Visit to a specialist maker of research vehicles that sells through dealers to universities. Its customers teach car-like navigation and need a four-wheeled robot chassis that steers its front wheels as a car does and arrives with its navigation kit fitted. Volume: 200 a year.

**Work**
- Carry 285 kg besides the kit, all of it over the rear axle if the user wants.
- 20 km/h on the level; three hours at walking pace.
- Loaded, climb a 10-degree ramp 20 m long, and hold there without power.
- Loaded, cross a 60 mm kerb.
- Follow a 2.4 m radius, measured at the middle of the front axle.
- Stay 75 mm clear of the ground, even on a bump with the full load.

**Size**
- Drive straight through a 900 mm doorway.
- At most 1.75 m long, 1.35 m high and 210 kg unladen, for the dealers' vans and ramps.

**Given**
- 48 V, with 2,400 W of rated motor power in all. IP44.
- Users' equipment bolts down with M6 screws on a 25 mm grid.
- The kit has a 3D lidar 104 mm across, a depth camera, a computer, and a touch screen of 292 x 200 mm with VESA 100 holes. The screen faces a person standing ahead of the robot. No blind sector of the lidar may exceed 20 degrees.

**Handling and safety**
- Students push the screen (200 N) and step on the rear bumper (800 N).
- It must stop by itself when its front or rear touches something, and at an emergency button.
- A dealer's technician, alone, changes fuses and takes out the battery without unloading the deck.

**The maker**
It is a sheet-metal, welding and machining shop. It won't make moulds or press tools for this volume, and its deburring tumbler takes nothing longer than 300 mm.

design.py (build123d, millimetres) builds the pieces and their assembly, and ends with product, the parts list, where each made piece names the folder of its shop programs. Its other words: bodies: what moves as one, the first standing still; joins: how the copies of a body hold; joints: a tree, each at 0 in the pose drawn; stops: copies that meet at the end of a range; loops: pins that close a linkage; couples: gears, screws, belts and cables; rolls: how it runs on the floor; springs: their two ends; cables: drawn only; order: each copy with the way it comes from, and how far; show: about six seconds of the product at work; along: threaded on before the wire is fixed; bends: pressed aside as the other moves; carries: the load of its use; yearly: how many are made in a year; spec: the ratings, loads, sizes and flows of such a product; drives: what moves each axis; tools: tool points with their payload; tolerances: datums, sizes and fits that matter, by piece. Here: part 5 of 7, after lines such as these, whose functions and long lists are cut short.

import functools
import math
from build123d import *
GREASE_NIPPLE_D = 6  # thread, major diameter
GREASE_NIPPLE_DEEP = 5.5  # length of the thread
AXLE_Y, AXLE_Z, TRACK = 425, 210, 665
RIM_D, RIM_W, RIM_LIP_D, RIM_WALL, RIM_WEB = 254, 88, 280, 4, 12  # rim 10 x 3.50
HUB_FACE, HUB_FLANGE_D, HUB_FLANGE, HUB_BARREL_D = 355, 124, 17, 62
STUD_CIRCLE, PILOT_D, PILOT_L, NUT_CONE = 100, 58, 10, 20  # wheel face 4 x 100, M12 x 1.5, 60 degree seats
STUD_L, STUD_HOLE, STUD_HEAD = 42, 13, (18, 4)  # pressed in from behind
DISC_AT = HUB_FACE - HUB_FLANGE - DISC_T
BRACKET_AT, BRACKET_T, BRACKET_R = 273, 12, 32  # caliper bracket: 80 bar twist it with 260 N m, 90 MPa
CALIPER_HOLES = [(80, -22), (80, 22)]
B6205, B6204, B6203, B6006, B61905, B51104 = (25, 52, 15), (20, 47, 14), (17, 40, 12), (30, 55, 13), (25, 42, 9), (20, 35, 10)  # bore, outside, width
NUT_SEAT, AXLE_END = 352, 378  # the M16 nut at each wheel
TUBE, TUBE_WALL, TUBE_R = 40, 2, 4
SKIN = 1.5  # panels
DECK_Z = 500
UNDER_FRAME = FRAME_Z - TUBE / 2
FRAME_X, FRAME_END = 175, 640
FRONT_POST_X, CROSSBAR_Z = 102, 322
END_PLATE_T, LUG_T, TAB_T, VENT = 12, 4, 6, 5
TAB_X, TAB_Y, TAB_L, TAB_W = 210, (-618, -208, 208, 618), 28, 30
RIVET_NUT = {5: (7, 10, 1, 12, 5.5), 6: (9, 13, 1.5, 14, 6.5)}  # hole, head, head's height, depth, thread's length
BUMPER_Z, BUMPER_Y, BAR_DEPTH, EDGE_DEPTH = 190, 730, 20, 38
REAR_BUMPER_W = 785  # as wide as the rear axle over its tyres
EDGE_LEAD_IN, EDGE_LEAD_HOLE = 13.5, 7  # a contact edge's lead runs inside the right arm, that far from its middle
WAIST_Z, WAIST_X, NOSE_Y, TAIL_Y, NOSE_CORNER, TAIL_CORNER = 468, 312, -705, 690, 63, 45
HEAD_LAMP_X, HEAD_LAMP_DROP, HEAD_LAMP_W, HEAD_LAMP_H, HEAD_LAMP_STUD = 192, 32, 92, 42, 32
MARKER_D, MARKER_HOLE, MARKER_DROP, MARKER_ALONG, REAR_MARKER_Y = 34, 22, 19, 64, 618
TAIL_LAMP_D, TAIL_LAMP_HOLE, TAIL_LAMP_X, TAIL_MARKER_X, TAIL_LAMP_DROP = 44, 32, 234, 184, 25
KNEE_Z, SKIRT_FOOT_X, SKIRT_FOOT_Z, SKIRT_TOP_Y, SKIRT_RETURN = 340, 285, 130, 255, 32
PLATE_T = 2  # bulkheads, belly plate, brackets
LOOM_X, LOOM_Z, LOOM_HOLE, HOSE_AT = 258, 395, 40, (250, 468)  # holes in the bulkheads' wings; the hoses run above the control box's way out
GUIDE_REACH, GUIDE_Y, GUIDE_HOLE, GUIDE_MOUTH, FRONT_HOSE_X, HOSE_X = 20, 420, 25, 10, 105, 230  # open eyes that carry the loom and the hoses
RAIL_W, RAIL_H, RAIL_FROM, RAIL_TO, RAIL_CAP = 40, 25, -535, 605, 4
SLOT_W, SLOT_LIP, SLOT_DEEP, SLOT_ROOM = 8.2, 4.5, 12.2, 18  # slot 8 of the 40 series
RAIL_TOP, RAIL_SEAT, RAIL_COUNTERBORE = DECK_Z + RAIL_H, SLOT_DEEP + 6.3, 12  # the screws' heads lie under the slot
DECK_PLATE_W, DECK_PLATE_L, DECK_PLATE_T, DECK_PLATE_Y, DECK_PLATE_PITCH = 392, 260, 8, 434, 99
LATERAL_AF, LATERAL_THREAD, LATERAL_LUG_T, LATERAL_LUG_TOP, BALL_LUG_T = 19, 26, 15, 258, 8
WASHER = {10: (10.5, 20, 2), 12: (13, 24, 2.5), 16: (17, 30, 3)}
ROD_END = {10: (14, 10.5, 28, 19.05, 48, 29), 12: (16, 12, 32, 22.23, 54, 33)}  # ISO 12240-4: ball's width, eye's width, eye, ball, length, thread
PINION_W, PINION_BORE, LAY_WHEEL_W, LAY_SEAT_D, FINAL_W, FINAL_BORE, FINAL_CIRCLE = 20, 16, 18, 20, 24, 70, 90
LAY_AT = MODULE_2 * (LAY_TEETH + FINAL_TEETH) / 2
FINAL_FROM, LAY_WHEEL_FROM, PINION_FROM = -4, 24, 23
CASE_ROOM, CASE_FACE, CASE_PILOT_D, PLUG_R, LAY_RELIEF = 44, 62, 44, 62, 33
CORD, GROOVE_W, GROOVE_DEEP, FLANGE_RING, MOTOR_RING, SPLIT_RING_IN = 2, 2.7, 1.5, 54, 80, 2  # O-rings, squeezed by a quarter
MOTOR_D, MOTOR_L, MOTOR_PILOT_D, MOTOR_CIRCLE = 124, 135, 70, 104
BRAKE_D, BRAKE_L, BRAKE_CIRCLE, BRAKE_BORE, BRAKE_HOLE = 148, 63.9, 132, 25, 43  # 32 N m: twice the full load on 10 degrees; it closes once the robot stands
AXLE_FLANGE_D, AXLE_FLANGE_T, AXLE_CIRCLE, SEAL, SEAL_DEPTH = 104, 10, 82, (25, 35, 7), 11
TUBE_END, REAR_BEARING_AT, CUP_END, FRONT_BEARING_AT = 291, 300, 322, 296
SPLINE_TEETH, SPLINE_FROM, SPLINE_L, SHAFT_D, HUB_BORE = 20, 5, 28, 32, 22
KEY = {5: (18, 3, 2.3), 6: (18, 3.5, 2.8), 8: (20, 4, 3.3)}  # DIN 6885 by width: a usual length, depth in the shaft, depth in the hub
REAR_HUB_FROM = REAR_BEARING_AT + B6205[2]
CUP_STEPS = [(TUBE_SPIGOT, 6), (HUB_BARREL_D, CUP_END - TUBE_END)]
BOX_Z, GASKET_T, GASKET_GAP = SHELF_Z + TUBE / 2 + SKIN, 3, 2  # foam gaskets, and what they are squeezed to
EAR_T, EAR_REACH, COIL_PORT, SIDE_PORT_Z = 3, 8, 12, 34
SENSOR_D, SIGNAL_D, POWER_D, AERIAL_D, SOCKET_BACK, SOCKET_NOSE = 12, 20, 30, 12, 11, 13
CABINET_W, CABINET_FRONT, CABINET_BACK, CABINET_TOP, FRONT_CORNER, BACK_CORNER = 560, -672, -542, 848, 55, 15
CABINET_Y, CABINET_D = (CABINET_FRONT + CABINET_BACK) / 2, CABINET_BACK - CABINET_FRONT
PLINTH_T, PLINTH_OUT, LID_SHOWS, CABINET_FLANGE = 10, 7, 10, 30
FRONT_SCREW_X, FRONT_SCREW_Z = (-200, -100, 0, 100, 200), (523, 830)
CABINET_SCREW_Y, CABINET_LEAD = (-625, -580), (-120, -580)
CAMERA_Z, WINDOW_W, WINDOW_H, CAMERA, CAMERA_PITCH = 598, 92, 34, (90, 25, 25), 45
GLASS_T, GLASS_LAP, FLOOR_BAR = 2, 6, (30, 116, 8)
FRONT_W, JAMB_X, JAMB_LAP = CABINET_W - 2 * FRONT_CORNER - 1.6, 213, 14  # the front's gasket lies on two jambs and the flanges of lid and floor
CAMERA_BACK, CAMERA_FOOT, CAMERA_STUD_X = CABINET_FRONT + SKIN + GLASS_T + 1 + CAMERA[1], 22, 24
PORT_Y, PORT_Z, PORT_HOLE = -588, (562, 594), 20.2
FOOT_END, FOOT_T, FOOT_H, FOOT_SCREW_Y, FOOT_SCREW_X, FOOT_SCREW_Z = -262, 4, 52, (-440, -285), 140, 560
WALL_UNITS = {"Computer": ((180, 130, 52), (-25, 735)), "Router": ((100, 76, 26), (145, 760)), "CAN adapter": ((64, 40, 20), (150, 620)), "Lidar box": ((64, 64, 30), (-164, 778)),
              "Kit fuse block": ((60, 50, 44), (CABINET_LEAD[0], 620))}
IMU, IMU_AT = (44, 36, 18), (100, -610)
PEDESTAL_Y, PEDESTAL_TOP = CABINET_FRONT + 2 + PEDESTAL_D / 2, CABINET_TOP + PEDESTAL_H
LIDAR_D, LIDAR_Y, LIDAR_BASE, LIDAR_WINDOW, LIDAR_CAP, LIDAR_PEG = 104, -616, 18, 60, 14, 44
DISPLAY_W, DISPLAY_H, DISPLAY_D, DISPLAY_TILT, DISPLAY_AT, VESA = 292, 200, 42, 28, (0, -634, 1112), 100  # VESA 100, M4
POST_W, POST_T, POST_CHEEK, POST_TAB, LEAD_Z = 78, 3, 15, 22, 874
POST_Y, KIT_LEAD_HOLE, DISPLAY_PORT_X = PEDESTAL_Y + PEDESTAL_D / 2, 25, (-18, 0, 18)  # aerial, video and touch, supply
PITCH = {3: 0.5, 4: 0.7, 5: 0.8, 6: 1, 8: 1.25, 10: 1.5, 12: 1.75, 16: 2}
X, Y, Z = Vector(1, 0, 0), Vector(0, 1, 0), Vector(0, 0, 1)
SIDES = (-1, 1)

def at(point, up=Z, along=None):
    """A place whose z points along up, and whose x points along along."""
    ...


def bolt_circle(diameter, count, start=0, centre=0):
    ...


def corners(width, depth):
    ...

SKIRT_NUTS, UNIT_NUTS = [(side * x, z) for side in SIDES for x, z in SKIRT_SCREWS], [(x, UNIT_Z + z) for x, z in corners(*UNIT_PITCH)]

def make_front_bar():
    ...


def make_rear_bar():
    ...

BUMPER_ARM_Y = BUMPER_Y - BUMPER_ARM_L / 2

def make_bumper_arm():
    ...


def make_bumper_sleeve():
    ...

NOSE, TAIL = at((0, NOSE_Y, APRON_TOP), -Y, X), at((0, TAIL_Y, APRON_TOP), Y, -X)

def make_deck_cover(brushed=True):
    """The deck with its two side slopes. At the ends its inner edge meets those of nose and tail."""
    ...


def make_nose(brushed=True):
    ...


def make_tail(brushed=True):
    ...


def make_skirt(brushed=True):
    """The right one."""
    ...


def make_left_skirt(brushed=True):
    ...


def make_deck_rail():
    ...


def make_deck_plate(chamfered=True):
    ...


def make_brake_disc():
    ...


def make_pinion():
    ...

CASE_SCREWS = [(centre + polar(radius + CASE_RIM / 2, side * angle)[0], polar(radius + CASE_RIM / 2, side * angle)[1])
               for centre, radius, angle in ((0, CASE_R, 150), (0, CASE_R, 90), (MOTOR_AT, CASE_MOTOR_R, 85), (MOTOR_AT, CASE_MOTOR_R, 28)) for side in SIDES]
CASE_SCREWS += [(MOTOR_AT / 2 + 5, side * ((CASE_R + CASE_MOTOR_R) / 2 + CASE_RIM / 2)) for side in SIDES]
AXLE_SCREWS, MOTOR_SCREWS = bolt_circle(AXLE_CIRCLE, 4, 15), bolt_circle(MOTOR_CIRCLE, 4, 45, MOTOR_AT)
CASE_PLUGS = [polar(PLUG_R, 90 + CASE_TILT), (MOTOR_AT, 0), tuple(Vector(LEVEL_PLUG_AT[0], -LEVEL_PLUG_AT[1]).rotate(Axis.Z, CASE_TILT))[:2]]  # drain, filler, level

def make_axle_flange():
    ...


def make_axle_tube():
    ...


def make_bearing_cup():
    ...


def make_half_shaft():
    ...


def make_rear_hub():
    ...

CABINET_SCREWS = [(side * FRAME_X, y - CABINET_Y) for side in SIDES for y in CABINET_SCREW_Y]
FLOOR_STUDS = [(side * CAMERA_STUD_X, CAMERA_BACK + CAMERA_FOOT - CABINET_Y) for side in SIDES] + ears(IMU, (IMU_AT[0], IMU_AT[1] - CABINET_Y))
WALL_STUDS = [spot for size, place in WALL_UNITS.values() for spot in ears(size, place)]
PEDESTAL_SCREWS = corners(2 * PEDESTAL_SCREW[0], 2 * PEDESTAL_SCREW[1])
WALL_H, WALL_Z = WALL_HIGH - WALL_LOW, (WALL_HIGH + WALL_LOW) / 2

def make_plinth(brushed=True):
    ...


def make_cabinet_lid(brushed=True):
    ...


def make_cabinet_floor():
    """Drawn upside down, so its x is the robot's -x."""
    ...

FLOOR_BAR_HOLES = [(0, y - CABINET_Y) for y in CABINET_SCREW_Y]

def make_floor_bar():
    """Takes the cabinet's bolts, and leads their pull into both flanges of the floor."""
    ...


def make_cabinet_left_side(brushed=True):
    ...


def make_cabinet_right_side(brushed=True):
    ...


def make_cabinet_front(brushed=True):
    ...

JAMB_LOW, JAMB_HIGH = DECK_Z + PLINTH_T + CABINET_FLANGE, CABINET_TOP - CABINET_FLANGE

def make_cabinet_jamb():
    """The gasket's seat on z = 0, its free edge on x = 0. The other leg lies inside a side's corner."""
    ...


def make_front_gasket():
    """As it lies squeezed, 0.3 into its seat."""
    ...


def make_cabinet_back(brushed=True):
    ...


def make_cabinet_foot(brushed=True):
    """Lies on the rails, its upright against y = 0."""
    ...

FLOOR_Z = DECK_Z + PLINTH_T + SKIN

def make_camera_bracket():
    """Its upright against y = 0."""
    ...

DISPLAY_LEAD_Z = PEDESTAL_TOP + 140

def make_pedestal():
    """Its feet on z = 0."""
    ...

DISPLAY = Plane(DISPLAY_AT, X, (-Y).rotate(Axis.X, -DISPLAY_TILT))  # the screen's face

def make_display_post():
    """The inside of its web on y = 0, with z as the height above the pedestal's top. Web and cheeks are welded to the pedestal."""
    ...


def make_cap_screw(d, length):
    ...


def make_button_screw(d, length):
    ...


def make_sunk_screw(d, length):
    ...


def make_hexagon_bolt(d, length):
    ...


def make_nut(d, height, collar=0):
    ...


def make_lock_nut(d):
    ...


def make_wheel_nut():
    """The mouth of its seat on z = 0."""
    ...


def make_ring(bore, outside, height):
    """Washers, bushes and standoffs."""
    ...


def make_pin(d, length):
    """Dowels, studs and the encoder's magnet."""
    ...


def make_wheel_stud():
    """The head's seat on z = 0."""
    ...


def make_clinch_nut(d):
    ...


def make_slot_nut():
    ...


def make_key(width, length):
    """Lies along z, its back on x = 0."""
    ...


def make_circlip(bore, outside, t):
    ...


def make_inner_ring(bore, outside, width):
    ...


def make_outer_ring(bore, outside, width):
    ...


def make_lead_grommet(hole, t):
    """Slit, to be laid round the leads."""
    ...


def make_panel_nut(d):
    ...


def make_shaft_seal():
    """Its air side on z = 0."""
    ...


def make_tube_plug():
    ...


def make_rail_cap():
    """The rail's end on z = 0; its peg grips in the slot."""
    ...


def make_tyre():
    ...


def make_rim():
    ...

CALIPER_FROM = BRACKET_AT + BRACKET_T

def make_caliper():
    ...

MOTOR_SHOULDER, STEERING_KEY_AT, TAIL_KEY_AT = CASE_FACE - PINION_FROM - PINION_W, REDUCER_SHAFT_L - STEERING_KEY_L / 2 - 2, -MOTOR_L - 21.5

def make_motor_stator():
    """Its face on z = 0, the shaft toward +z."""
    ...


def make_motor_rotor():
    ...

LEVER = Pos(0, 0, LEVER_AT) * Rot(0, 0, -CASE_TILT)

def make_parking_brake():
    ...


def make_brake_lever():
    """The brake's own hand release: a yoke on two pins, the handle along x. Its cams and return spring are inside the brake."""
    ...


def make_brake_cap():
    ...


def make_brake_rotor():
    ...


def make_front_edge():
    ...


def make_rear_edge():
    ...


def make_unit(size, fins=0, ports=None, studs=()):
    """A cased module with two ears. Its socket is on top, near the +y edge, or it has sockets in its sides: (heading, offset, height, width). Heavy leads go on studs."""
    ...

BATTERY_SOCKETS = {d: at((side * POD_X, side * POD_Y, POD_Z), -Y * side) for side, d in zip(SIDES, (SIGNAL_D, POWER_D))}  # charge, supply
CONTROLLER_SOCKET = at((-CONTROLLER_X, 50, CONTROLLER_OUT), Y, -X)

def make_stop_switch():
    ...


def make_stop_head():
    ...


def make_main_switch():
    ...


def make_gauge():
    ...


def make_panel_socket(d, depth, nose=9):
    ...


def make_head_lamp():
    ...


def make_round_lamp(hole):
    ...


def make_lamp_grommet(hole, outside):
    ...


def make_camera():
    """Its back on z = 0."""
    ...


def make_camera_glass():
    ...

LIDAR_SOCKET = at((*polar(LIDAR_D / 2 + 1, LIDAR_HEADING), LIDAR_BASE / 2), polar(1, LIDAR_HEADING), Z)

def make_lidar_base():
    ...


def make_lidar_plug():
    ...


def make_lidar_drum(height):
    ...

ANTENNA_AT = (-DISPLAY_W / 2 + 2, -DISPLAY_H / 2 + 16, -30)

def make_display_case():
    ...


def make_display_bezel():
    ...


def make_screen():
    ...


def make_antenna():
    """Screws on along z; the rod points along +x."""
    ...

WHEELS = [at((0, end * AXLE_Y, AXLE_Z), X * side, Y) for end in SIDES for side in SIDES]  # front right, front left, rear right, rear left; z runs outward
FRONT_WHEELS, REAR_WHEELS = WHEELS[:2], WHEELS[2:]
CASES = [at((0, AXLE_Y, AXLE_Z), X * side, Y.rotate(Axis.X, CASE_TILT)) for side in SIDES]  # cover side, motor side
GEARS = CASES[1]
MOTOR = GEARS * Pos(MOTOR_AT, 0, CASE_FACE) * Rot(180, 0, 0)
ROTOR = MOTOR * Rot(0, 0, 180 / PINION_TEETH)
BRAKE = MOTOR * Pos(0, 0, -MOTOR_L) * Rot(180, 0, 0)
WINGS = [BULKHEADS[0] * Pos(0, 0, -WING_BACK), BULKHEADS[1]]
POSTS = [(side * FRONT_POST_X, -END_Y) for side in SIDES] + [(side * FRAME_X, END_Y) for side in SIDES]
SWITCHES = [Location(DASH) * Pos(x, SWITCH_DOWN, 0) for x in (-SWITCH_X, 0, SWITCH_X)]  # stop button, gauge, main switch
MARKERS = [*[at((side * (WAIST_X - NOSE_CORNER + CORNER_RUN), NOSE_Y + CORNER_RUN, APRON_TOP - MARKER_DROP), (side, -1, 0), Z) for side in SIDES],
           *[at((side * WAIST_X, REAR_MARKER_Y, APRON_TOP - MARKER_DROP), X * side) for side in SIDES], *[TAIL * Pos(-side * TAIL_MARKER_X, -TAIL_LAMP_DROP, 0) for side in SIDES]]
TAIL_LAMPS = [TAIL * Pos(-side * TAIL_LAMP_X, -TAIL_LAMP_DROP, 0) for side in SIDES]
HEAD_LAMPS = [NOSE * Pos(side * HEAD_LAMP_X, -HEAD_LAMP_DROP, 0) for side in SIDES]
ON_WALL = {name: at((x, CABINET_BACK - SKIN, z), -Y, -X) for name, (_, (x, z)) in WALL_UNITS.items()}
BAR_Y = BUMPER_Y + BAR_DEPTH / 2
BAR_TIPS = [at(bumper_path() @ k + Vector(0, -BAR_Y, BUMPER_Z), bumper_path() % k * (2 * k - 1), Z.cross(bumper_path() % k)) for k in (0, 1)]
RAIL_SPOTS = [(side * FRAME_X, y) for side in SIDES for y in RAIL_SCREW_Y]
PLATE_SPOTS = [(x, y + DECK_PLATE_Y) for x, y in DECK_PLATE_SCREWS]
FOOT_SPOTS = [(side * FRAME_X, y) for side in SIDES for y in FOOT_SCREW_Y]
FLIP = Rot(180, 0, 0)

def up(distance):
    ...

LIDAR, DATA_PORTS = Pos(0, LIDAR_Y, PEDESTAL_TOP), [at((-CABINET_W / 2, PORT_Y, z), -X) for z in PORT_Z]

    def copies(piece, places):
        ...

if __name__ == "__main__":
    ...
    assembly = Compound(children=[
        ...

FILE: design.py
        GEARS * Pos(LAY_AT + LAY_SEAT_D / 2 - KEY[6][1], 0, (LAY_WHEEL_FROM + CASE_ROOM) / 2) * make_key(6, KEY[6][0]),  # Lay key-1
        *copies(make_inner_ring(*B6203), [case * Pos(LAY_AT, 0, CASE_ROOM) for case in CASES]),  # Lay bearing inner
        *copies(make_outer_ring(*B6203), [case * Pos(LAY_AT, 0, CASE_ROOM) for case in CASES]),  # Lay bearing outer
        MOTOR * make_motor_stator(),  # Motor stator-1
        ROTOR * make_motor_rotor(),  # Motor rotor-1
        ROTOR * up(MOTOR_SHOULDER) * make_pinion(),  # Pinion-1
        ROTOR * Pos(PINION_BORE / 2 - KEY[5][1], 0, MOTOR_SHOULDER + PINION_W / 2) * make_key(5, KEY[5][0]),  # Pinion key-1
        ROTOR * up(MOTOR_SHOULDER + PINION_W) * make_circlip(15.2, 20.5, 1),  # Pinion circlip-1
        *copies(make_hexagon_bolt(8, 20), [GEARS * Pos(x, y, CASE_FACE + 10) for x, y in MOTOR_SCREWS]),  # Motor bolt
        BRAKE * make_parking_brake(),  # Parking brake-1
        BRAKE * LEVER * make_brake_lever(),  # Brake lever-1
        BRAKE * up(3) * make_ring(BRAKE_D - 0.6, BRAKE_D + 4, 30),  # Brake band-1
        BRAKE * up(BRAKE_L) * make_brake_cap(),  # Brake cap-1
        ROTOR * up(-MOTOR_L) * FLIP * make_brake_rotor(),  # Brake rotor-1
        ROTOR * Pos(BRAKE_BORE / 2 - KEY[8][1], 0, TAIL_KEY_AT) * make_key(8, KEY[8][0]),  # Brake key-1
        *copies(make_cap_screw(6, 75), [BRAKE * Pos(x, y, BRAKE_L) for x, y in bolt_circle(BRAKE_CIRCLE, 3)]),  # Brake screw
        *copies(make_axle_flange(), [case * up(CASE_FACE - 4) for case in CASES]),  # Axle flange
        *copies(make_shaft_seal(), [case * up(CASE_FACE - 4 + SEAL_DEPTH) * FLIP for case in CASES]),  # Shaft seal
        *copies(make_hexagon_bolt(8, 20), [case * Pos(x, y, CASE_FACE + AXLE_FLANGE_T) for case in CASES for x, y in AXLE_SCREWS]),  # Flange bolt
        *copies(make_axle_tube(), [wheel * up(CASE_FACE + AXLE_FLANGE_T) for wheel in REAR_WHEELS]),  # Axle tube
        *copies(make_bearing_cup(), [wheel * up(TUBE_END - CUP_STEPS[0][1]) for wheel in REAR_WHEELS]),  # Bearing cup
        *copies(make_circlip(46, 55, 2), [wheel * up(REAR_HUB_FROM) for wheel in REAR_WHEELS]),  # Bearing circlip
        *copies(make_half_shaft(), [wheel * up(SPLINE_FROM) for wheel in REAR_WHEELS]),  # Half shaft
        *copies(make_rear_hub(), [wheel * up(REAR_HUB_FROM) for wheel in REAR_WHEELS]),  # Rear hub

        *copies(make_ring(*WASHER[16]), [wheel * up(NUT_SEAT) for wheel in WHEELS]),  # Hub washer
        *copies(make_lock_nut(16), [wheel * up(NUT_SEAT + WASHER[16][2]) for wheel in WHEELS]),  # Hub nut
        *copies(make_brake_disc(), [wheel * up(DISC_AT) for wheel in WHEELS]),  # Brake disc
        *copies(make_button_screw(6, 16), [wheel * Pos(x, y, DISC_AT) * FLIP for wheel in WHEELS for x, y in bolt_circle(STUD_CIRCLE, 4, 45)]),  # Disc screw
        *copies(make_caliper(), [wheel * up(CALIPER_FROM) for wheel in WHEELS]),  # Caliper
        *copies(make_hexagon_bolt(8, 25), [wheel * Pos(x, y, BRACKET_AT) * FLIP for wheel in WHEELS for x, y in CALIPER_HOLES]),  # Caliper bolt
        *copies(make_wheel_stud(), [wheel * Pos(x, y, HUB_FACE - HUB_FLANGE) * FLIP for wheel in WHEELS for x, y in bolt_circle(STUD_CIRCLE, 4)]),  # Wheel stud
        *copies(make_rim(), [wheel * up(TRACK / 2) for wheel in WHEELS]),  # Rim
        *copies(make_tyre(), [wheel * up(TRACK / 2) for wheel in WHEELS]),  # Tyre
        *copies(make_wheel_nut(), [wheel * Pos(x, y, HUB_FACE + RIM_WEB) for wheel in WHEELS for x, y in bolt_circle(STUD_CIRCLE, 4)]),  # Wheel nut

        Pos(0, -BAR_Y, BUMPER_Z) * make_front_bar(),  # Front bar-1
        at((0, BAR_Y, BUMPER_Z), X, -Y) * make_rear_bar(),  # Rear bar-1
        *copies(make_bumper_arm(), [at((x, math.copysign(BUMPER_ARM_Y, y), BUMPER_Z), Y * math.copysign(1, -y), X * math.copysign(1, y)) for x, y in POSTS]),  # Bumper arm
        *copies(make_bumper_sleeve(), [Pos(x, y, BUMPER_Z - TUBE / 2) for x, y in POSTS]),  # Bumper sleeve
        *copies(make_ring(EDGE_LEAD_HOLE - 2.5, EDGE_LEAD_HOLE + 0.2, BAR_DEPTH),
                [at((EDGE_LEAD_IN - arm, end * (BAR_Y - BAR_DEPTH / 2), BUMPER_Z), Y * end) for end, arm in zip(SIDES, (FRONT_POST_X, FRAME_X))]),  # Edge lead sleeve
        Pos(0, -BAR_Y, BUMPER_Z) * make_front_edge(),  # Front contact edge-1
        at((0, BAR_Y, BUMPER_Z), X, -Y) * make_rear_edge(),  # Rear contact edge-1
        *copies(make_tube_plug(), BAR_TIPS + [at((side * REAR_BUMPER_W / 2, BAR_Y, BUMPER_Z), X * side) for side in SIDES]),  # Bar plug
        *copies(make_cap_screw(12, 55), [at((x, y, BUMPER_Z - TUBE / 2), -Z) for x, y in POSTS]),  # Bumper screw

        up(DECK_Z) * make_deck_cover(),  # Deck cover-1
        NOSE * make_nose(),  # Nose-1
        TAIL * make_tail(),  # Tail-1
        *copies(make_button_screw(5, 10), [Pos(side * TAB_X, y, DECK_Z) for side in SIDES for y in TAB_Y]),  # Cover screw
        *copies(make_head_lamp(), HEAD_LAMPS),  # Head lamp
        *copies(make_nut(4, 3.2), [lamp * Pos(side * HEAD_LAMP_STUD, 0, -SKIN) * FLIP for lamp in HEAD_LAMPS for side in SIDES]),  # Lamp nut
        *copies(make_lamp_grommet(MARKER_HOLE, MARKER_D), MARKERS),  # Marker grommet
        *copies(make_round_lamp(MARKER_HOLE), MARKERS),  # Marker lamp
        *copies(make_lamp_grommet(TAIL_LAMP_HOLE, TAIL_LAMP_D), TAIL_LAMPS),  # Tail lamp grommet
        *copies(make_round_lamp(TAIL_LAMP_HOLE), TAIL_LAMPS),  # Tail lamp
        SWITCHES[0] * make_stop_switch(),  # Stop switch-1
        SWITCHES[0] * make_stop_head(),  # Stop button-1
        SWITCHES[1] * make_gauge(),  # Battery gauge-1
        SWITCHES[2] * make_main_switch(),  # Main switch-1
        *copies(make_panel_nut(22), [place * up(-SKIN) * FLIP for place in SWITCHES[::2]]),  # Switch nut
        at((-WAIST_X, 0, KNEE_Z), -X, -Y) * make_skirt(),  # Skirt-1
        at((WAIST_X, 0, KNEE_Z), X, Y) * make_left_skirt(),  # Left skirt-1
        *copies(make_button_screw(5, 8), [wing * Pos(x, z, PLATE_T + SKIN) for wing in WINGS for x, z in SKIRT_NUTS]),  # Skirt screw
        *copies(make_deck_rail(), [at((side * FRAME_X, RAIL_TO, DECK_Z), -Y, X) for side in SIDES]),  # Deck rail
        *copies(make_rail_cap(), [at((side * FRAME_X, RAIL_TO, DECK_Z), -Y, X) for side in SIDES]),  # Rail cap
        *copies(make_cap_screw(6, 25), [Pos(x, y, RAIL_TOP - RAIL_SEAT) for x, y in RAIL_SPOTS]),  # Rail screw
        *copies(make_slot_nut(), [at((x, y, RAIL_TOP - SLOT_LIP), Z, Y) for x, y in PLATE_SPOTS + FOOT_SPOTS]),  # Slot nut
        Pos(0, DECK_PLATE_Y, RAIL_TOP) * make_deck_plate(),  # Deck plate-1
        *copies(make_sunk_screw(6, 18), [Pos(x, y, RAIL_TOP + DECK_PLATE_T) for x, y in PLATE_SPOTS]),  # Deck plate screw

        Pos(0, CABINET_Y, DECK_Z) * make_plinth(),  # Plinth-1
        at((0, CABINET_Y, DECK_Z + PLINTH_T), -Z, -X) * make_cabinet_floor(),  # Cabinet floor-1
        *copies(make_floor_bar(), [Pos(side * FRAME_X, CABINET_Y, FLOOR_Z) for side in SIDES]),  # Floor bar
        Pos(0, CABINET_Y, CABINET_TOP) * make_cabinet_lid(),  # Cabinet lid-1
        at((-CABINET_W / 2, CABINET_Y, WALL_Z), -X, Z) * make_cabinet_right_side(),  # Cabinet right side-1
        at((CABINET_W / 2, CABINET_Y, WALL_Z), X, -Z) * make_cabinet_left_side(),  # Cabinet left side-1
        at((0, CABINET_BACK, WALL_Z), -Y, X) * make_cabinet_back(),  # Cabinet back-1
        *copies(make_cabinet_jamb(), [at((side * JAMB_X, CABINET_FRONT + SKIN + GASKET_GAP, (JAMB_LOW + JAMB_HIGH) / 2), Y, X * side) for side in SIDES]),  # Cabinet jamb
        at((0, CABINET_FRONT + SKIN, WALL_Z), -Y, X) * make_cabinet_front(),  # Cabinet front-1
        at((0, CABINET_FRONT + SKIN, WALL_Z), -Y, X) * make_front_gasket(),  # Front gasket-1
        at((0, CABINET_FRONT + SKIN, CAMERA_Z), Y) * make_camera_glass(),  # Camera glass-1
        *copies(make_clinch_nut(4), [at((x, CABINET_FRONT + 2 * SKIN + GASKET_GAP, z), Y) for z in FRONT_SCREW_Z for x in FRONT_SCREW_X] + [at((x, PEDESTAL_Y + y, CABINET_TOP - SKIN), -Z) for x, y in PEDESTAL_SCREWS]),  # Clinch nut M4

        *copies(make_clinch_nut(6), [at((side * FOOT_SCREW_X, CABINET_BACK - SKIN, FOOT_SCREW_Z), -Y) for side in SIDES]),  # Clinch nut M6
        *copies(make_button_screw(4, 10), [at((x, CABINET_FRONT, z), -Y) for z in FRONT_SCREW_Z for x in FRONT_SCREW_X]),  # Front screw
        *copies(make_cap_screw(6, 60), [at((x, CABINET_Y + y, UNDER_FRAME), -Z) for x, y in CABINET_SCREWS]),  # Cabinet bolt
        *copies(make_lead_grommet(KIT_LEAD_HOLE, SKIN), [Pos(*CABINET_LEAD, z) for z in (DECK_Z, FLOOR_Z)] + [Pos(0, CABINET_Y, CABINET_TOP)]),  # Cabinet grommet
        Pos(0, CABINET_BACK, RAIL_TOP) * make_cabinet_foot(),  # Cabinet foot-1
        *copies(make_button_screw(6, 14), [Pos(x, y, RAIL_TOP + FOOT_T) for x, y in FOOT_SPOTS] + [at((side * FOOT_SCREW_X, CABINET_BACK + FOOT_T, FOOT_SCREW_Z), Y) for side in SIDES]),  # Foot screw
        *copies(make_pin(4, 10), [Pos(x, CABINET_Y + y, FLOOR_Z - SKIN) for x, y in FLOOR_STUDS] + [at((x, CABINET_BACK, z), -Y) for x, z in WALL_STUDS]),  # Cabinet stud
        *copies(make_nut(4, 3.2), [Pos(x, CABINET_Y + y, FLOOR_Z + t) for (x, y), t in zip(FLOOR_STUDS, (PLATE_T, PLATE_T, EAR_T, EAR_T))] + [at((x, CABINET_BACK - SKIN - EAR_T, z), -Y) for x, z in WALL_STUDS]),  # Cabinet nut
        ON_WALL["Computer"] * make_unit(WALL_UNITS["Computer"][0], 15),  # Computer-1
        ON_WALL["Router"] * make_unit(WALL_UNITS["Router"][0]),  # Router-1
        ON_WALL["CAN adapter"] * make_unit(WALL_UNITS["CAN adapter"][0]),  # CAN adapter-1
        ON_WALL["Lidar box"] * make_unit(WALL_UNITS["Lidar box"][0]),  # Lidar box-1
        ON_WALL["Kit fuse block"] * make_unit(WALL_UNITS["Kit fuse block"][0], 0, [(90, 0, CABINET_BACK - SKIN - CABINET_LEAD[1], 18)]),  # Kit fuse block-1
        Pos(*IMU_AT, FLOOR_Z) * make_unit(IMU),  # Inertial sensor-1
        Pos(0, CAMERA_BACK, FLOOR_Z) * make_camera_bracket(),  # Camera bracket-1
        at((0, CAMERA_BACK, CAMERA_Z), -Y, X) * make_camera(),  # Depth camera-1
        *copies(make_cap_screw(3, 6), [at((side * CAMERA_PITCH / 2, CAMERA_BACK + PLATE_T, CAMERA_Z), Y) for side in SIDES]),  # Camera screw
        *copies(make_panel_socket(20, 20), DATA_PORTS),  # Data port
        *copies(make_panel_nut(20), [at((SKIN - CABINET_W / 2, PORT_Y, z), X) for z in PORT_Z]),  # Data port nut
        Pos(0, PEDESTAL_Y, CABINET_TOP) * make_pedestal(),  # Pedestal-1
        *copies(make_button_screw(4, 8), [Pos(x, PEDESTAL_Y + y, CABINET_TOP + POST_T) for x, y in PEDESTAL_SCREWS]),  # Pedestal screw
        LIDAR * make_lidar_base(),  # Lidar base-1
        LIDAR * LIDAR_SOCKET * make_lidar_plug(),  # Lidar plug-1
        LIDAR * up(LIDAR_BASE) * make_lidar_drum(LIDAR_WINDOW),  # Lidar window-1
        LIDAR * up(LIDAR_BASE + LIDAR_WINDOW) * make_lidar_drum(LIDAR_CAP),  # Lidar cap-1
        at((0, LIDAR_Y, PEDESTAL_TOP - POST_T), -Z) * make_cap_screw(6, 10),  # Lidar screw-1
        Pos(0, POST_Y, PEDESTAL_TOP) * make_display_post(),  # Display post-1
        *copies(make_lead_grommet(KIT_LEAD_HOLE, POST_T), [at((0, POST_Y + out, z), Y) for out, z in ((0, LEAD_Z), (POST_T, DISPLAY_LEAD_Z))]),  # Post grommet
        Location(DISPLAY) * make_display_case(),  # Display case-1
        Location(DISPLAY) * make_display_bezel(),  # Display bezel-1
        Location(DISPLAY) * make_screen(),  # Screen-1
        *copies(make_button_screw(4, 8), [Location(DISPLAY) * Pos(x, y, -DISPLAY_D - POST_T) * FLIP for x, y in corners(VESA, VESA)]),  # Display screw
        Location(DISPLAY) * at(ANTENNA_AT, -X, Y) * make_antenna(),  # Antenna-1
    ])


# ---- The product's lists
def n(name, *numbers):
    return [f"{name}-{k}" for k in numbers or (1,)]


def run(name, last, first=1):
    return n(name, *range(first, last + 1))


def batch(name, k, count):
    """The k-th set of count copies, from 0."""
    return run(name, (k + 1) * count, k * count + 1)


def joined(kind, these, those):
    """Each of these to one of those; those are shared out evenly."""
    return [[a, those[k * len(those) // len(these)], kind] for k, a in enumerate(these)]


def made(material, finish, *names):
    return {name: {"folder": name.lower().replace(" ", "_"), "material": material, "finish": finish, **({"threads": CUT_THREADS[name]} if name in CUT_THREADS else {})}
            for name in names}


def standard(size, *names, **look):
    return {name: {"bought": size, **look} for name in names}


def unit(bought, grams, finish, material, threads=None):
    return {"bought": bought, "grams": grams, "finish": finish, "material": material, **({"threads": threads} if threads else {})}


def thread(d, spots, start, end, male=False, pitch=None):
    return [{"male": male, "d": d, "pitch": pitch or PITCH[d], "from": [x, y, start], "to": [x, y, end]} for x, y in spots]


def rod_end(d, name, grams):
    bought, (_, _, _, _, length, threaded) = f"rod end M{d}, male, right-hand, bore {d}", ROD_END[d]
    return {f"{name} eye": unit(bought, grams[0], "zinc steel", "zinc steel", thread(d, MIDDLE, -length, threaded - length, True)),
            f"{name} ball": unit(bought, grams[1], "chrome", "bearing steel")}


def box_socket(d, bought, grams):
    return unit(bought, grams, "black plastic", "PA6", thread(d, MIDDLE, -SOCKET_BACK, 0, True, 1.5) + thread(d, MIDDLE, 3, SOCKET_NOSE, True, 1.5))


def socket_thread(d, place):
    return [{"male": True, "d": d, "pitch": 1.5, "from": list((place * up(3)).position), "to": list((place * up(SOCKET_NOSE)).position)}]


def box_plug(d, bought, grams):
    return unit(bought, grams, "black plastic", "PA6", thread(d, MIDDLE, 3, SOCKET_NOSE + 0.5, pitch=1.5))


MIDDLE = [(0, 0)]
CUT_THREADS = {"End plate": thread(12, MIDDLE, 0, END_PLATE_T), "Cover tab": thread(5, MIDDLE, 0, TAB_T), "Lateral lug": thread(12, MIDDLE, 0, LATERAL_LUG_T),
               "Floor bar": thread(6, FLOOR_BAR_HOLES, 0, FLOOR_BAR[2])}
GREY, WHITE, ZINC, STEEL = "#3a3a3c paint", "#ececec paint", "zinc steel", "bright steel"
STAINLESS = "stainless steel"
MOTOR_NAME = "brushless motor 48 V 2 kW, 3000 rpm, 6.4 N m, 25 N m peak, IP65, with shaft seal, Hall sensors and encoder"
STEERING_NAME = "servo motor 48 V 400 W with planetary gearbox 64:1, flange 60, 25 N m"
DIFFERENTIAL_NAME = "bevel differential gearbox, 400 N m, splined side gears"
DAMPER_NAME = "coil-over damper 252 x 41, spherical eyes 10, bump stop, main spring 260 N/mm, tender spring 14 N/mm (52 long at the front, 42 at the rear)"
THRUST_NAME, CLIP_NAME = "capped axial ball bearing for a kingpin, 20 x 40 x 10, with lip seal, greased", "P-clip 16 mm, band 12 wide, rubber-lined steel, M5"
FUSE_PANEL_NAME = "panel fuse holder 58 V, twelve blade fuses in three groups, minus bar, cut-out 60 x 40, with gasket and clear cover, IP67"
BRAKE_NAME = "spring-applied brake 32 N m, 24 V, bore 25, 148 x 63.9, flange, hand release that springs back, without latch"
LIDAR_NAME, DISPLAY_NAME = "3D lidar, 16 channels, 100 m, 12 V 10 W, Ethernet", "touch-screen panel 11.6 inch, 12 V 15 W, USB-C, aerial feed-through, VESA 100"
WHEEL_NAME = "cast wheel 10 x 3.50, 4 x 100, pilot 58, with tubeless tyre 120/70-10, maker's rating at least 240 kg at 25 km/h"
STOP_NAME = "emergency stop button 22 mm, low 30 mm head, twist release, 2 NC, sealed to IP67 front and back"
PIVOT_NAME, BOOT_NAME = "spherical plain bearing 16 x 32 x 21, maintenance-free", "steering rack bellows 34 to 20, 80 long"

PIECES = {
    **made("mild steel S235", GREY, "Long tube", "Frame sleeve", "Cross tube", "Bay post", "Sill", "Floor tie", "Shelf tube",
           "End post", "Crossbar", "End plate", "Cover tab", "Damper lug", "Ball lug", "Lateral lug",
           "Swing arm", "Arm sleeve", "Swing brace", "Swing nose", "Axle perch", "Front beam", "Yoke", "Rack bracket",
           "Front bar", "Rear bar", "Bumper arm", "Bumper sleeve", "Axle tube"),
    **made("mild steel S235", WHITE, "Floor bar"),
    **made("steel DC01", GREY, "Guard plate", "Tail plate", "Battery tray", "Box tray", "Lead guide", "Camera bracket"),
    **made("steel DC01", WHITE, "Cabinet floor", "Cabinet lid", "Cabinet left side", "Cabinet right side", "Cabinet front", "Cabinet back", "Cabinet jamb"),
    **made("aluminium 5052-H32", GREY, "Bulkhead", "Front bulkhead", "Belly plate", "Control box", "Box foot", "Control box lid"),
    **made("aluminium 5052-H32", WHITE, "Deck cover", "Nose", "Tail", "Skirt", "Left skirt", "Plinth", "Cabinet foot"),
    **made("aluminium 6063-T6", "#262628 anodised aluminium", "Deck rail"),
    **made("aluminium 6061-T6", "anodised aluminium", "Deck plate", "Rack housing", "Motor case", "Cover case"),
    **made("structural steel S355", GREY, "Steering arm", "Knuckle block", "Stub axle", "Caliper bracket", "Pivot eye", "Axle flange", "Bearing cup", "Pedestal", "Display post"),
    **made("steel C45", "blackened steel", "Hub sleeve", "Rack"),
    **made("steel C45", ZINC, "Front hub", "Rear hub", "Lateral rod", "Tie rod"),
    **made("alloy steel 42CrMo4", "phosphated steel", "Kingpin", "Half shaft"),
    **made("case-hardening steel 16MnCr5", STEEL, "Pinion", "Steering pinion", "Lay shaft", "Lay wheel", "Final wheel"),
    **made("stainless steel 420", STAINLESS, "Brake disc"),
    **made("phosphor bronze", "bronze", "Rack bush"),
    **made("FR4", "green plastic", "Control board"),

    **standard("ISO4762 M3x6", "Board screw", "Camera screw"), **standard("ISO4762 M4x12", "Encoder screw"),
    **standard("ISO4762 M5x12", "Unit screw"), **standard("ISO4762 M5x18", "Reducer screw"),
    **standard("ISO4762 M6x10", "Lidar screw"), **standard("ISO4762 M6x14", "Housing screw"), **standard("ISO4762 M6x20", "Battery screw", "Box screw", "Case screw"),
    **standard("ISO4762 M6x25", "Final wheel screw", "Rail screw"),
    **standard("ISO4762 M6x60", "Cabinet bolt"), **standard("ISO4762 M6x75", "Brake screw"), **standard("ISO4762 M10x30", "Rack bolt"),
    **standard("ISO4762 M10x40", "Damper bolt", "Arm bolt"), **standard("ISO4762 M10x60", "Perch bolt"),
    **standard("ISO4762 M12x55", "Bumper screw"), **standard("ISO4762 M12x35", "Lateral bolt"),
    **standard("ISO4762 M16x60", "Pivot bolt"), **standard("ISO4017 M8x20", "Motor bolt", "Flange bolt"), **standard("ISO4017 M8x25", "Caliper bolt"), **standard("ISO10642 M6x18", "Deck plate screw"),
    **standard("ISO7380 M4x8", "Pedestal screw", "Display screw", finish=STAINLESS), **standard("ISO7380 M4x10", "Front screw", "Fuse panel screw", finish=STAINLESS),
    **standard("ISO7380 M5x8", "Skirt screw", finish=STAINLESS), **standard("ISO7380 M5x10", "Cover screw", finish=STAINLESS),
    **standard("ISO7380 M5x16", "Belly screw", "Bulkhead screw", "Lid screw"), **standard("ISO4762 M5x30", "Clip screw"),
    **standard("ISO7380 M6x14", "Foot screw", finish=STAINLESS), **standard("ISO7380 M6x16", "Disc screw"),
    **standard("ISO4032 M4", "Box nut", "Lamp nut", "Cabinet nut"), **standard("ISO7040 M10", "Perch nut", "Damper nut", "Arm nut"),
    **standard("ISO7040 M12", "Kingpin nut"), **standard("ISO7040 M16", "Pivot nut", "Hub nut"),
    **standard("ISO4035 M10", "Tie jam nut"), **standard("ISO4035 M12", "Lateral jam nut"),
    **standard("ISO7089 M10", "Arm washer"), **standard("ISO7089 M12", "Lateral washer", "Kingpin washer"), **standard("ISO7089 M16", "Hub washer"),
    **standard("ISO2338 6x16", "Case dowel"), **standard("MAGNET 6x2.5", "Encoder magnet"),
    **standard("CLINCH M4", "Clinch nut M4", "Fuse panel nut"), **standard("CLINCH M5", "Bulkhead nut"), **standard("CLINCH M6", "Clinch nut M6"),
    **standard("STUD M4x10", "Box stud", "Cabinet stud"), **standard("STANDOFF M3x8", "Standoff"),
    **standard("BEARING 6205", "Wheel bearing inner", "Wheel bearing outer"), **standard("BEARING 6204", "Hub bearing inner", "Hub bearing outer"),
    **standard("BEARING 6203", "Lay bearing inner", "Lay bearing outer"),
    **rod_end(10, "Tie", (37, 17)), **rod_end(12, "Lateral", (60, 26)),
    "Pivot ring": unit(PIVOT_NAME, 32, STEEL, "bearing steel"), "Pivot ball": unit(PIVOT_NAME, 55, "chrome", "bearing steel"),
    **standard(f"ORING {FLANGE_RING}x{CORD}", "Flange O-ring"), **standard(f"ORING {MOTOR_RING}x{CORD}", "Motor O-ring"),
    "Split O-ring": unit("O-ring 225 x 2, NBR 70", 3, "black rubber", "rubber NBR"),
    "Sealing ring": unit("flat sealing ring DIN 7603 12 x 16 x 1.5, copper, for M12", 1.1, "copper", "copper"),
    **{name: unit(f"blind rivet nut M{d}, flat head, sheet 0.5-3, steel", {5: 2, 6: 4}[d], ZINC, ZINC, thread(d, MIDDLE, RIVET_NUT[d][4] - RIVET_NUT[d][3], -RIVET_NUT[d][3]))
       for name, d in (("Rivet nut M5", 5), ("Rivet nut M6", 6), ("Lid nut", 5))},
    "Carrier bearing inner": unit("ball bearing 6006, 30 x 55 x 13", 40, STEEL, "bearing steel"),
    "Carrier bearing outer": unit("ball bearing 6006, 30 x 55 x 13", 76, STEEL, "bearing steel"),
    "Pinion bearing inner": unit("ball bearing 61905, 25 x 42 x 9, sealed", 15, STEEL, "bearing steel"),
    "Pinion bearing outer": unit("ball bearing 61905, 25 x 42 x 9, sealed", 28, STEEL, "bearing steel"),
    "Thrust race": unit(THRUST_NAME, 24, STEEL, "bearing steel"), "Thrust washer": unit(THRUST_NAME, 30, STEEL, "bearing steel"),
    "Thrust seal": unit(THRUST_NAME, 1, "black rubber", "rubber NBR"),
    "Grease nipple": unit("grease nipple M6, DIN 71412 A, straight", 3.1, ZINC, ZINC, thread(GREASE_NIPPLE_D, MIDDLE, -GREASE_NIPPLE_DEEP, 0, True)),
    "Kingpin bush": unit("wrapped composite bush 20 x 23 x 20, with grease pockets", 15, "tin-plated steel", "mild steel strip with sintered bronze and acetal lining"),
    "Kingpin shim": unit("hardened and ground bearing washer 15 x 28 x 2.75", 9, STEEL, "bearing steel"),
    "Shaft seal": unit("oil seal 25 x 35 x 7, one lip", 7, "black rubber", "rubber NBR"),
    "Pinion key": unit("feather key 5 x 5 x 18, round ends", 3, STEEL, "steel C45"), "Lay key": unit("feather key 6 x 6 x 18, round ends", 5, STEEL, "steel C45"),
    "Steering key": unit("feather key 5 x 5 x 32, round ends", 6, STEEL, "steel C45"), "Brake key": unit("feather key 8 x 7 x 20, round ends", 8, STEEL, "steel C45"),
    "Pinion circlip": {**unit("shaft circlip DIN 471 16 x 1", 1, "blackened steel", "spring steel"), "flexible": True},
    "Rack stop": {**unit("shaft circlip DIN 471 22 x 1.2", 2, "blackened steel", "spring steel"), "flexible": True},
    "Bearing circlip": {**unit("bore circlip DIN 472 52 x 2", 8, "blackened steel", "spring steel"), "flexible": True},
    "Slot nut": unit("sliding block M6 for slot 8, 22 long", 14, ZINC, "mild steel", thread(6, MIDDLE, 1.2, -6.4)),
    "Wheel stud": unit("knurled press-in wheel stud M12 x 1.5, 42 long, class 10.9, for a 13 mm hole", 46, ZINC, "alloy steel 42CrMo4", thread(12, MIDDLE, -STUD_L, -18, True, 1.5)),
    "Wheel nut": unit("wheel nut M12 x 1.5, 60 degree cone, 19 across, class 10", 22, ZINC, ZINC, thread(12, MIDDLE, -5, 11, pitch=1.5)),
    **dict.fromkeys(("Drain plug", "Level plug"), unit("screw plug DIN908 M12x1.5, steel, hexagon socket 6", 12, ZINC, ZINC, thread(12, MIDDLE, -12, 0, True, 1.5))),
    "Breather": unit("filler breather plug M12x1.5", 25, "brass", "brass", thread(12, MIDDLE, -12, 0, True, 1.5)),
    "Edge lead sleeve": unit("rubber cable sleeve, bore 4.5, for hole 7, 20 long", 1, "black rubber", "rubber CR"),
    "Clip band": unit(CLIP_NAME, 6.8, ZINC, ZINC), "Clip liner": {**unit(CLIP_NAME, 1.7, "black rubber", "rubber"), "flexible": True},
    "Clip spacer": unit("aluminium round spacer M5 x 20, plain, outside 10", 3, "aluminium", "aluminium"),
    "Bar plug": unit("tube end plug for tube 40 x 20 x 1-2.5", 6, "black plastic", "LDPE"),
    "Rail cap": unit("push-in end cap 40 x 25 for a rail with slot 8", 5, "black plastic", "PA6"),
    "Lid gasket": unit("self-adhesive foam rubber tape 8 x 3, 1.3 m", 6, "black rubber", "EPDM foam"),
    "Front gasket": unit("self-adhesive foam rubber tape, 3 thick, 1.5 m in four strips", 14, "black rubber", "EPDM foam"),
    **{f"{name} grommet": unit(f"slit rubber membrane grommet for a {hole} mm hole, {t:g} mm panel", hole // 10, "black rubber", "rubber EPDM")
       for name, hole, t in (("Bulkhead", LOOM_HOLE, PLATE_T), ("Guide", GUIDE_HOLE, PLATE_T), ("Cabinet", KIT_LEAD_HOLE, SKIN), ("Post", KIT_LEAD_HOLE, POST_T))},
    "Aerial socket": box_socket(AERIAL_D, "coaxial panel socket M12, 50 ohms, IP67", 5),
    "Aerial plug": box_plug(AERIAL_D, "coaxial cable plug M12, 50 ohms, IP67", 12),
    "Aerial": unit("low-profile aerial 2.4 GHz, 46 x 16, stud M12, IP67", 30, "black plastic", "ABS", thread(AERIAL_D, MIDDLE, -12, 0, True, 1.5)),
    "Sensor socket": box_socket(SENSOR_D, "round panel socket M12, keyed, 6 poles, 30 V 4 A, IP67", 6),
    "Sensor plug": box_plug(SENSOR_D, "round cable plug M12 with lead grip, keyed, 6 poles, 30 V 4 A, IP67", 14),
    "Signal socket": box_socket(SIGNAL_D, "round panel socket M20, keyed, 12 poles, 60 V 15 A, IP67", 16),
    "Signal plug": box_plug(SIGNAL_D, "round cable plug M20 with lead grip, keyed, 12 poles, 60 V 15 A, IP67", 35),
    "Charge plug": box_plug(SIGNAL_D, "round cable plug M20 with lead grip, keyed, 2 poles, 60 V 20 A, IP67", 35),
    "Power socket": box_socket(POWER_D, "round panel socket M30, keyed, 2 poles 60 V 80 A and 4 signal poles, IP67", 45),
    **{f"{name} plug": box_plug(POWER_D, f"round cable plug M30 with grip for a lead of 15 to 19, {form}, keyed, 2 poles 60 V 80 A and 4 signal poles, IP67", grams)
       for name, form, grams in (("Battery", "angled", 140), ("Controller", "angled", 140), ("Pack", "straight", 110))},
    **{name: unit(f"panel nut M{d} x 1.5", 3, "black plastic", "PA6", thread(d, MIDDLE, 0, 5, pitch=1.5)) for name,
       d in (("Signal socket nut", SIGNAL_D), ("Power socket nut", POWER_D), ("Data port nut", 20), ("Switch nut", 22), ("Charge socket nut", 30),
             ("Sensor socket nut", SENSOR_D), ("Aerial socket nut", AERIAL_D), ("Aerial nut", AERIAL_D))},

    "Tyre": unit(WHEEL_NAME, 3400, "black rubber", "rubber NR"), "Rim": unit(WHEEL_NAME, 2200, "#303032 paint", "aluminium A356"),
    "Caliper": unit("floating hydraulic disc brake caliper with pads, piston 30", 550, "#5a1c1c paint", "aluminium A356", thread(8, CALIPER_HOLES, 0, 18)),
    "Damper tube": unit(DAMPER_NAME, 500, "black paint", "mild steel"), "Damper rod": unit(DAMPER_NAME, 220, "chrome", "steel C45"),
    "Damper ball": unit(DAMPER_NAME, 30, "chrome", "bearing steel"),
    "Damper spring": unit(DAMPER_NAME, 630, "#a02820 paint", "spring steel"), "Bump stop": unit(DAMPER_NAME, 9, "black rubber", "rubber NR"),
    **dict.fromkeys(("Front tender spring", "Rear tender spring"), unit(DAMPER_NAME, 80, "#a02820 paint", "spring steel")),
    "Spring coupler": unit(DAMPER_NAME, 14, "black paint", "aluminium"),
    "Boot": unit(BOOT_NAME, 33, "black rubber", "rubber CR"), "Boot cuff": unit(BOOT_NAME, 2, "black rubber", "rubber CR"),
    "Cuff clamp": unit("stepless ear clamp 22.4 to 25.6, 7 wide, stainless", 4, STAINLESS, "stainless steel 304"),
    "Boot clamp": unit("stepless ear clamp 36.4 to 39.6, 7 wide, stainless", 5, STAINLESS, "stainless steel 304"),
    "Motor stator": unit(MOTOR_NAME, 5400, "aluminium", "aluminium 6063-T6", thread(6, bolt_circle(BRAKE_CIRCLE, 3), -MOTOR_L, 16 - MOTOR_L)),
    "Motor rotor": unit(MOTOR_NAME, 2300, STEEL, "steel C45"),
    "Parking brake": unit(BRAKE_NAME, 4930, ZINC, "mild steel S235"), "Brake rotor": unit(BRAKE_NAME, 415, "black paint", "steel C45"),
    "Brake lever": unit(BRAKE_NAME, 190, ZINC, "mild steel S235"),
    "Brake band": unit("cover ring for a spring-applied brake of 148, 30 wide", 38, "black rubber", "rubber EPDM"),
    "Brake cap": unit("sealing cap for a 43 mm bore", 6, "black rubber", "rubber EPDM"),
    "Differential": unit(DIFFERENTIAL_NAME, 1400, "blackened steel", "ductile iron"), "Side gear": unit(DIFFERENTIAL_NAME, 150, STEEL, "case-hardening steel 16MnCr5"),
    "Steering motor": unit(STEERING_NAME, 2300, "black paint", "aluminium"), "Steering shaft": unit(STEERING_NAME, 160, STEEL, "steel C45"),
    "Steering encoder": unit("absolute magnetic encoder, 14 bit, 12 V, CAN, IP67", 70, "aluminium", "aluminium"),
    "Brake unit": unit("electro-hydraulic brake actuator with reservoir, 24 V 120 W, 80 bar, CAN, wired stop input, IP65", 1900, "black paint", "aluminium"),
    "Drive controller": unit("brushless motor controller 48 V, 70 A, 200 A peak, key input with precharge, two-channel torque-off input, brake switch 2 A, CAN, IP65", 1100, "aluminium", "aluminium",
                             socket_thread(POWER_D, CONTROLLER_SOCKET)),
    "Battery": unit("lithium iron phosphate battery 48 V 40 Ah, IP65, with two handles, fuse, management board, thermistor and CAN", 20000, "#20304a paint", "mild steel",
                    [entry for d, place in BATTERY_SOCKETS.items() for entry in socket_thread(d, place)]),
    "Steering driver": unit("servo driver 48 V 15 A, torque-off input, CAN", 260, "black paint", "aluminium"),
    "Radio receiver": unit("radio receiver 2.4 GHz, S-Bus, 5 V, coaxial aerial socket", 20, "black plastic", "ABS"),
    "Safety relay": unit("safety relay 24 V, two channels with cross-fault detection, feedback loop, 3 instant and 2 delayed contacts, 3 s", 160, "#d8b020 plastic", "PA6"),
    "Edge evaluator": unit("safety evaluator 24 V for two contact edges of 8.2 kilohms, category 3, two safety contacts, a signal contact for each edge", 150, "#d8b020 plastic", "PA6"),
    "Converter 24 V": unit("DC converter 48 V to 24 V 15 A", 300, "aluminium", "aluminium"),
    "Converter 12 V": unit("DC converter 48 V to 12 V 15 A", 300, "aluminium", "aluminium"),
    "Contactor": unit("DC contactor 150 A, M6 studs, with mirror contact, coil 12 V 4 W", 230, "black plastic", "PBT-GF30 V0"),
    "Fuse block": unit("fuse block 58 V with main fuse 70 A and minus stud, M6 studs", 90, "black plastic", "PBT-GF30 V0"),
    "Fuse panel": unit(FUSE_PANEL_NAME, 110, "black plastic", "PBT-GF30 V0"), "Fuse cover": unit(FUSE_PANEL_NAME, 12, "clear", "PC"),
    "Charge socket": unit("charging socket 58 V 20 A with cap, M30", 45, "black plastic", "PA6", thread(30, MIDDLE, -12, 0, True, 1.5)),
    "Front contact edge": unit("rubber safety contact edge 38 x 32, 8.2 kilohm end resistor, cut to 810", 750, "black rubber", "rubber EPDM"),
    "Rear contact edge": unit("rubber safety contact edge 38 x 32, 8.2 kilohm end resistor, cut to 785", 720, "black rubber", "rubber EPDM"),
    "Head lamp": unit("LED head lamp 12 V 5 W, 92 x 42, two studs M4", 60, "white plastic", "PC", thread(4, [(side * HEAD_LAMP_STUD, 0) for side in SIDES], -9, 0, True)),
    "Marker lamp": unit("LED marker lamp 12 V 0.5 W, round 22", 10, "white plastic", "PC"),
    "Marker grommet": unit("lamp grommet for a 22 mm hole", 3, "black rubber", "rubber EPDM"),
    "Tail lamp": unit("LED tail lamp 12 V 1 W, round 32", 18, "white plastic", "PC"), "Tail lamp grommet": unit("lamp grommet for a 32 mm hole", 5, "black rubber", "rubber EPDM"),
    "Stop switch": unit(STOP_NAME, 42, "grey plastic", "PA6", thread(22, MIDDLE, -13, 0, True, 1.5)), "Stop button": unit(STOP_NAME, 9, "red plastic", "PA6"),
    "Main switch": unit("rotary main switch 22 mm, 2 NO, 58 V 6 A, sealed to IP67 front and back", 50, "black plastic", "PA6", thread(22, MIDDLE, -13, 0, True, 1.5)),
    "Battery gauge": unit("battery gauge 12 V, CAN, potted, press-in, cut-out 58 x 24", 22, "#c8d2cc plastic", "ABS"),
    "Computer": unit("fanless computer 12 V 25 W, 1.6 GHz, 128 GB, USB-C with video", 1200, "black paint", "aluminium"), "Router": unit("wireless router 12 V 5 W, coaxial aerial socket", 240, "black paint", "mild steel"),
    "CAN adapter": unit("USB to CAN adapter, 5 V", 50, "black plastic", "ABS"), "Lidar box": unit("lidar interface box 12 V, Ethernet", 120, "aluminium", "aluminium"),
    "Kit fuse block": unit("fuse block 12 V, four blade fuses", 80, "black plastic", "PBT-GF30 V0"),
    "Inertial sensor": unit("inertial sensor, nine axes, 5 V, USB", 50, "#b03020 paint", "aluminium"),
    "Depth camera": unit("depth camera 0.2 to 4 m, 5 V, USB 3", 75, "black plastic", "aluminium", thread(3, [(side * CAMERA_PITCH / 2, 0) for side in SIDES], 0, 6)),
    "Camera glass": unit("cover glass 104 x 46 x 2, anti-reflex", 24, "clear", "glass"),
    "Data port": unit("panel feed-through, USB or Ethernet, with cap, M20", 15, "grey plastic", "PA6", thread(20, MIDDLE, -12, 0, True, 1.5)),
    "Lidar plug": unit("round cable plug M12, 8 poles, IP67", 12, "black plastic", "PA6", thread(12, MIDDLE, 1, 9.5, pitch=1)),
    "Lidar base": unit(LIDAR_NAME, 350, "#58585a paint", "aluminium", thread(6, MIDDLE, 0, 10)
                       + [{"male": True, "d": 12, "pitch": 1, "from": list(LIDAR_SOCKET.position), "to": list((LIDAR_SOCKET * up(9)).position)}]),
    "Lidar window": unit(LIDAR_NAME, 450, "#2458e0 plastic", "PC"),
    "Lidar cap": unit(LIDAR_NAME, 150, "#303032 paint", "aluminium"),
    "Display case": unit(DISPLAY_NAME, 1500, "#77777a paint", "aluminium", thread(4, corners(VESA, VESA), -DISPLAY_D, 9 - DISPLAY_D)
                         + [{"male": True, "d": 6, "pitch": 0.75, "from": list(ANTENNA_AT), "to": list(Vector(ANTENNA_AT) - X * 6)}]),
    "Display bezel": unit(DISPLAY_NAME, 250, "black plastic", "ABS"), "Screen": unit(DISPLAY_NAME, 250, "#e6e8f4 plastic", "glass"),
    "Antenna": unit("rod antenna 2.4 GHz with elbow, 170 long", 20, "black plastic", "TPU", thread(6, MIDDLE, 0, 7, pitch=0.75)),
}

WALL_STUD_NAMES = run("Cabinet stud", 4 + len(WALL_STUDS), 5)
BULKHEAD_NUTS = [run("Bulkhead nut", 8), run("Bulkhead nut", 17, 9)]
END_NAMES = ("front", "rear")
WHEEL_NAMES = ("front right", "front left", "rear right", "rear left")
DAMPER_NAMES = ("front left", "front right", "rear right", "rear left")
LONG_TUBES = n("Long tube", 2, 1, 1, 2)  # over each damper and bay post


def swing_frame(k):
    return batch("Swing arm", k, 2) + batch("Arm sleeve", k, 4) + batch("Swing brace", k, 2) + each(k + 1, "Swing nose", "Pivot eye") + batch("End plate", k + 2, 2) + batch("Damper lug", k + 2, 4)


def on_axle(k):
    return (swing_frame(k) + n("Pivot ring", k + 1) + batch("Axle perch", k, 2) + batch("Perch bolt", k, 4) + batch("Perch nut", k, 4)
            + n("Lead guide", 2 * k + 4, 2 * k + 5) + n("Guide grommet", 2 * k + 4, 2 * k + 5)
            + [f"Lateral {name}-{2 * k + 2}" for name in ("ball", "washer", "bolt")] + [f"Damper {name}-{4 * k + i}" for name in ("ball", "bolt", "nut") for i in (1, 3)])


def caliper(k):
    return n("Caliper bracket", k + 1) + n("Caliper", k + 1) + batch("Caliper bolt", k, 2)


def wheel(k):
    return n("Rim", k + 1) + n("Tyre", k + 1) + n("Brake disc", k + 1) + batch("Disc screw", k, 4) + batch("Wheel stud", k, 4) + batch("Wheel nut", k, 4)


def each(k, *names):
    return [f"{name}-{k}" for name in names]


def sprung_tube(k):
    return each(k + 1, "Damper tube", "Damper spring", "Spring coupler") + n(f"{END_NAMES[k // 2].title()} tender spring", k % 2 + 1)


BODIES = {
    "frame": n("Long tube"),
    "front axle": on_axle(0) + each(1, "Front beam", "Rack bracket", "Rack housing", "Steering motor", "Steering encoder") + run("Housing screw", 4) + run("Reducer screw", 4)
    + [copy for k in (1, 2) for copy in each(k, "Yoke", "Thrust washer", "Thrust seal", "Kingpin shim", "Kingpin", "Kingpin washer", "Kingpin nut", "Rack bush", "Boot", "Boot clamp",
                                             "Pinion bearing outer", "Encoder screw")],
    "rear axle": on_axle(1) + each(1, "Cover case", "Motor case", "Split O-ring", "Motor O-ring", "Drain plug", "Level plug", "Breather", "Motor stator", "Parking brake", "Brake band",
                                   "Brake cap") + run("Case screw", len(CASE_SCREWS)) + run("Motor bolt", 4) + run("Brake screw", 3) + run("Flange bolt", 8)
    + caliper(2) + caliper(3) + n("Wheel bearing outer", 3, 4) + run("Sealing ring", len(CASE_PLUGS)) + each(2, "Clip spacer", "Clip band", "Clip liner", "Clip screw")
    + [copy for k in (1, 2) for copy in each(k, "Case dowel", "Flange O-ring", "Carrier bearing outer", "Lay bearing outer",
                                             "Axle flange", "Shaft seal", "Axle tube", "Bearing cup", "Bearing circlip")],
    **{f"{end} lateral rod": n("Lateral rod", k + 1) + batch("Lateral eye", k, 2) + batch("Lateral jam nut", k, 2) for k, end in enumerate(END_NAMES)},
    **{f"{name} damper rod": each(k + 1, "Damper rod", "Bump stop") for k, name in enumerate(DAMPER_NAMES)},
    **{f"{name} damper tube": sprung_tube(k) for k, name in enumerate(DAMPER_NAMES)},
    "rack": n("Rack") + run("Rack stop", 2) + run("Boot cuff", 2) + run("Cuff clamp", 2) + run("Rack bolt", 2) + n("Tie ball", 1, 3),
    "steering pinion": each(1, "Steering shaft", "Steering pinion", "Steering key", "Encoder magnet") + run("Pinion bearing inner", 2),
    **{f"{name} tie rod": n("Tie rod", k + 1) + batch("Tie eye", k, 2) + batch("Tie jam nut", k, 2) for k, name in enumerate(WHEEL_NAMES[:2])},
    **{f"{name} knuckle": each(k + 1, "Knuckle block", "Stub axle", "Steering arm", "Thrust race", "Grease nipple", "Hub sleeve", "Wheel bearing inner",
                               "Hub bearing inner", "Hub washer", "Hub nut", "Arm bolt", "Arm washer", "Arm nut")
       + batch("Kingpin bush", k, 2) + caliper(k) + n("Tie ball", 2 * k + 2) for k, name in enumerate(WHEEL_NAMES[:2])},
    **{f"{name} wheel": wheel(k) + each(k + 1, "Front hub", "Wheel bearing outer", "Hub bearing outer") for k, name in enumerate(WHEEL_NAMES[:2])},
    **{f"{name} wheel": wheel(k + 2) + each(k + 1, "Rear hub", "Half shaft", "Side gear") + each(k + 3, "Wheel bearing inner", "Hub washer", "Hub nut")
       for k, name in enumerate(WHEEL_NAMES[2:])},
    "carrier": each(1, "Differential", "Final wheel") + run("Final wheel screw", 6) + run("Carrier bearing inner", 2),
    "lay shaft": each(1, "Lay shaft", "Lay wheel", "Lay key") + run("Lay bearing inner", 2),
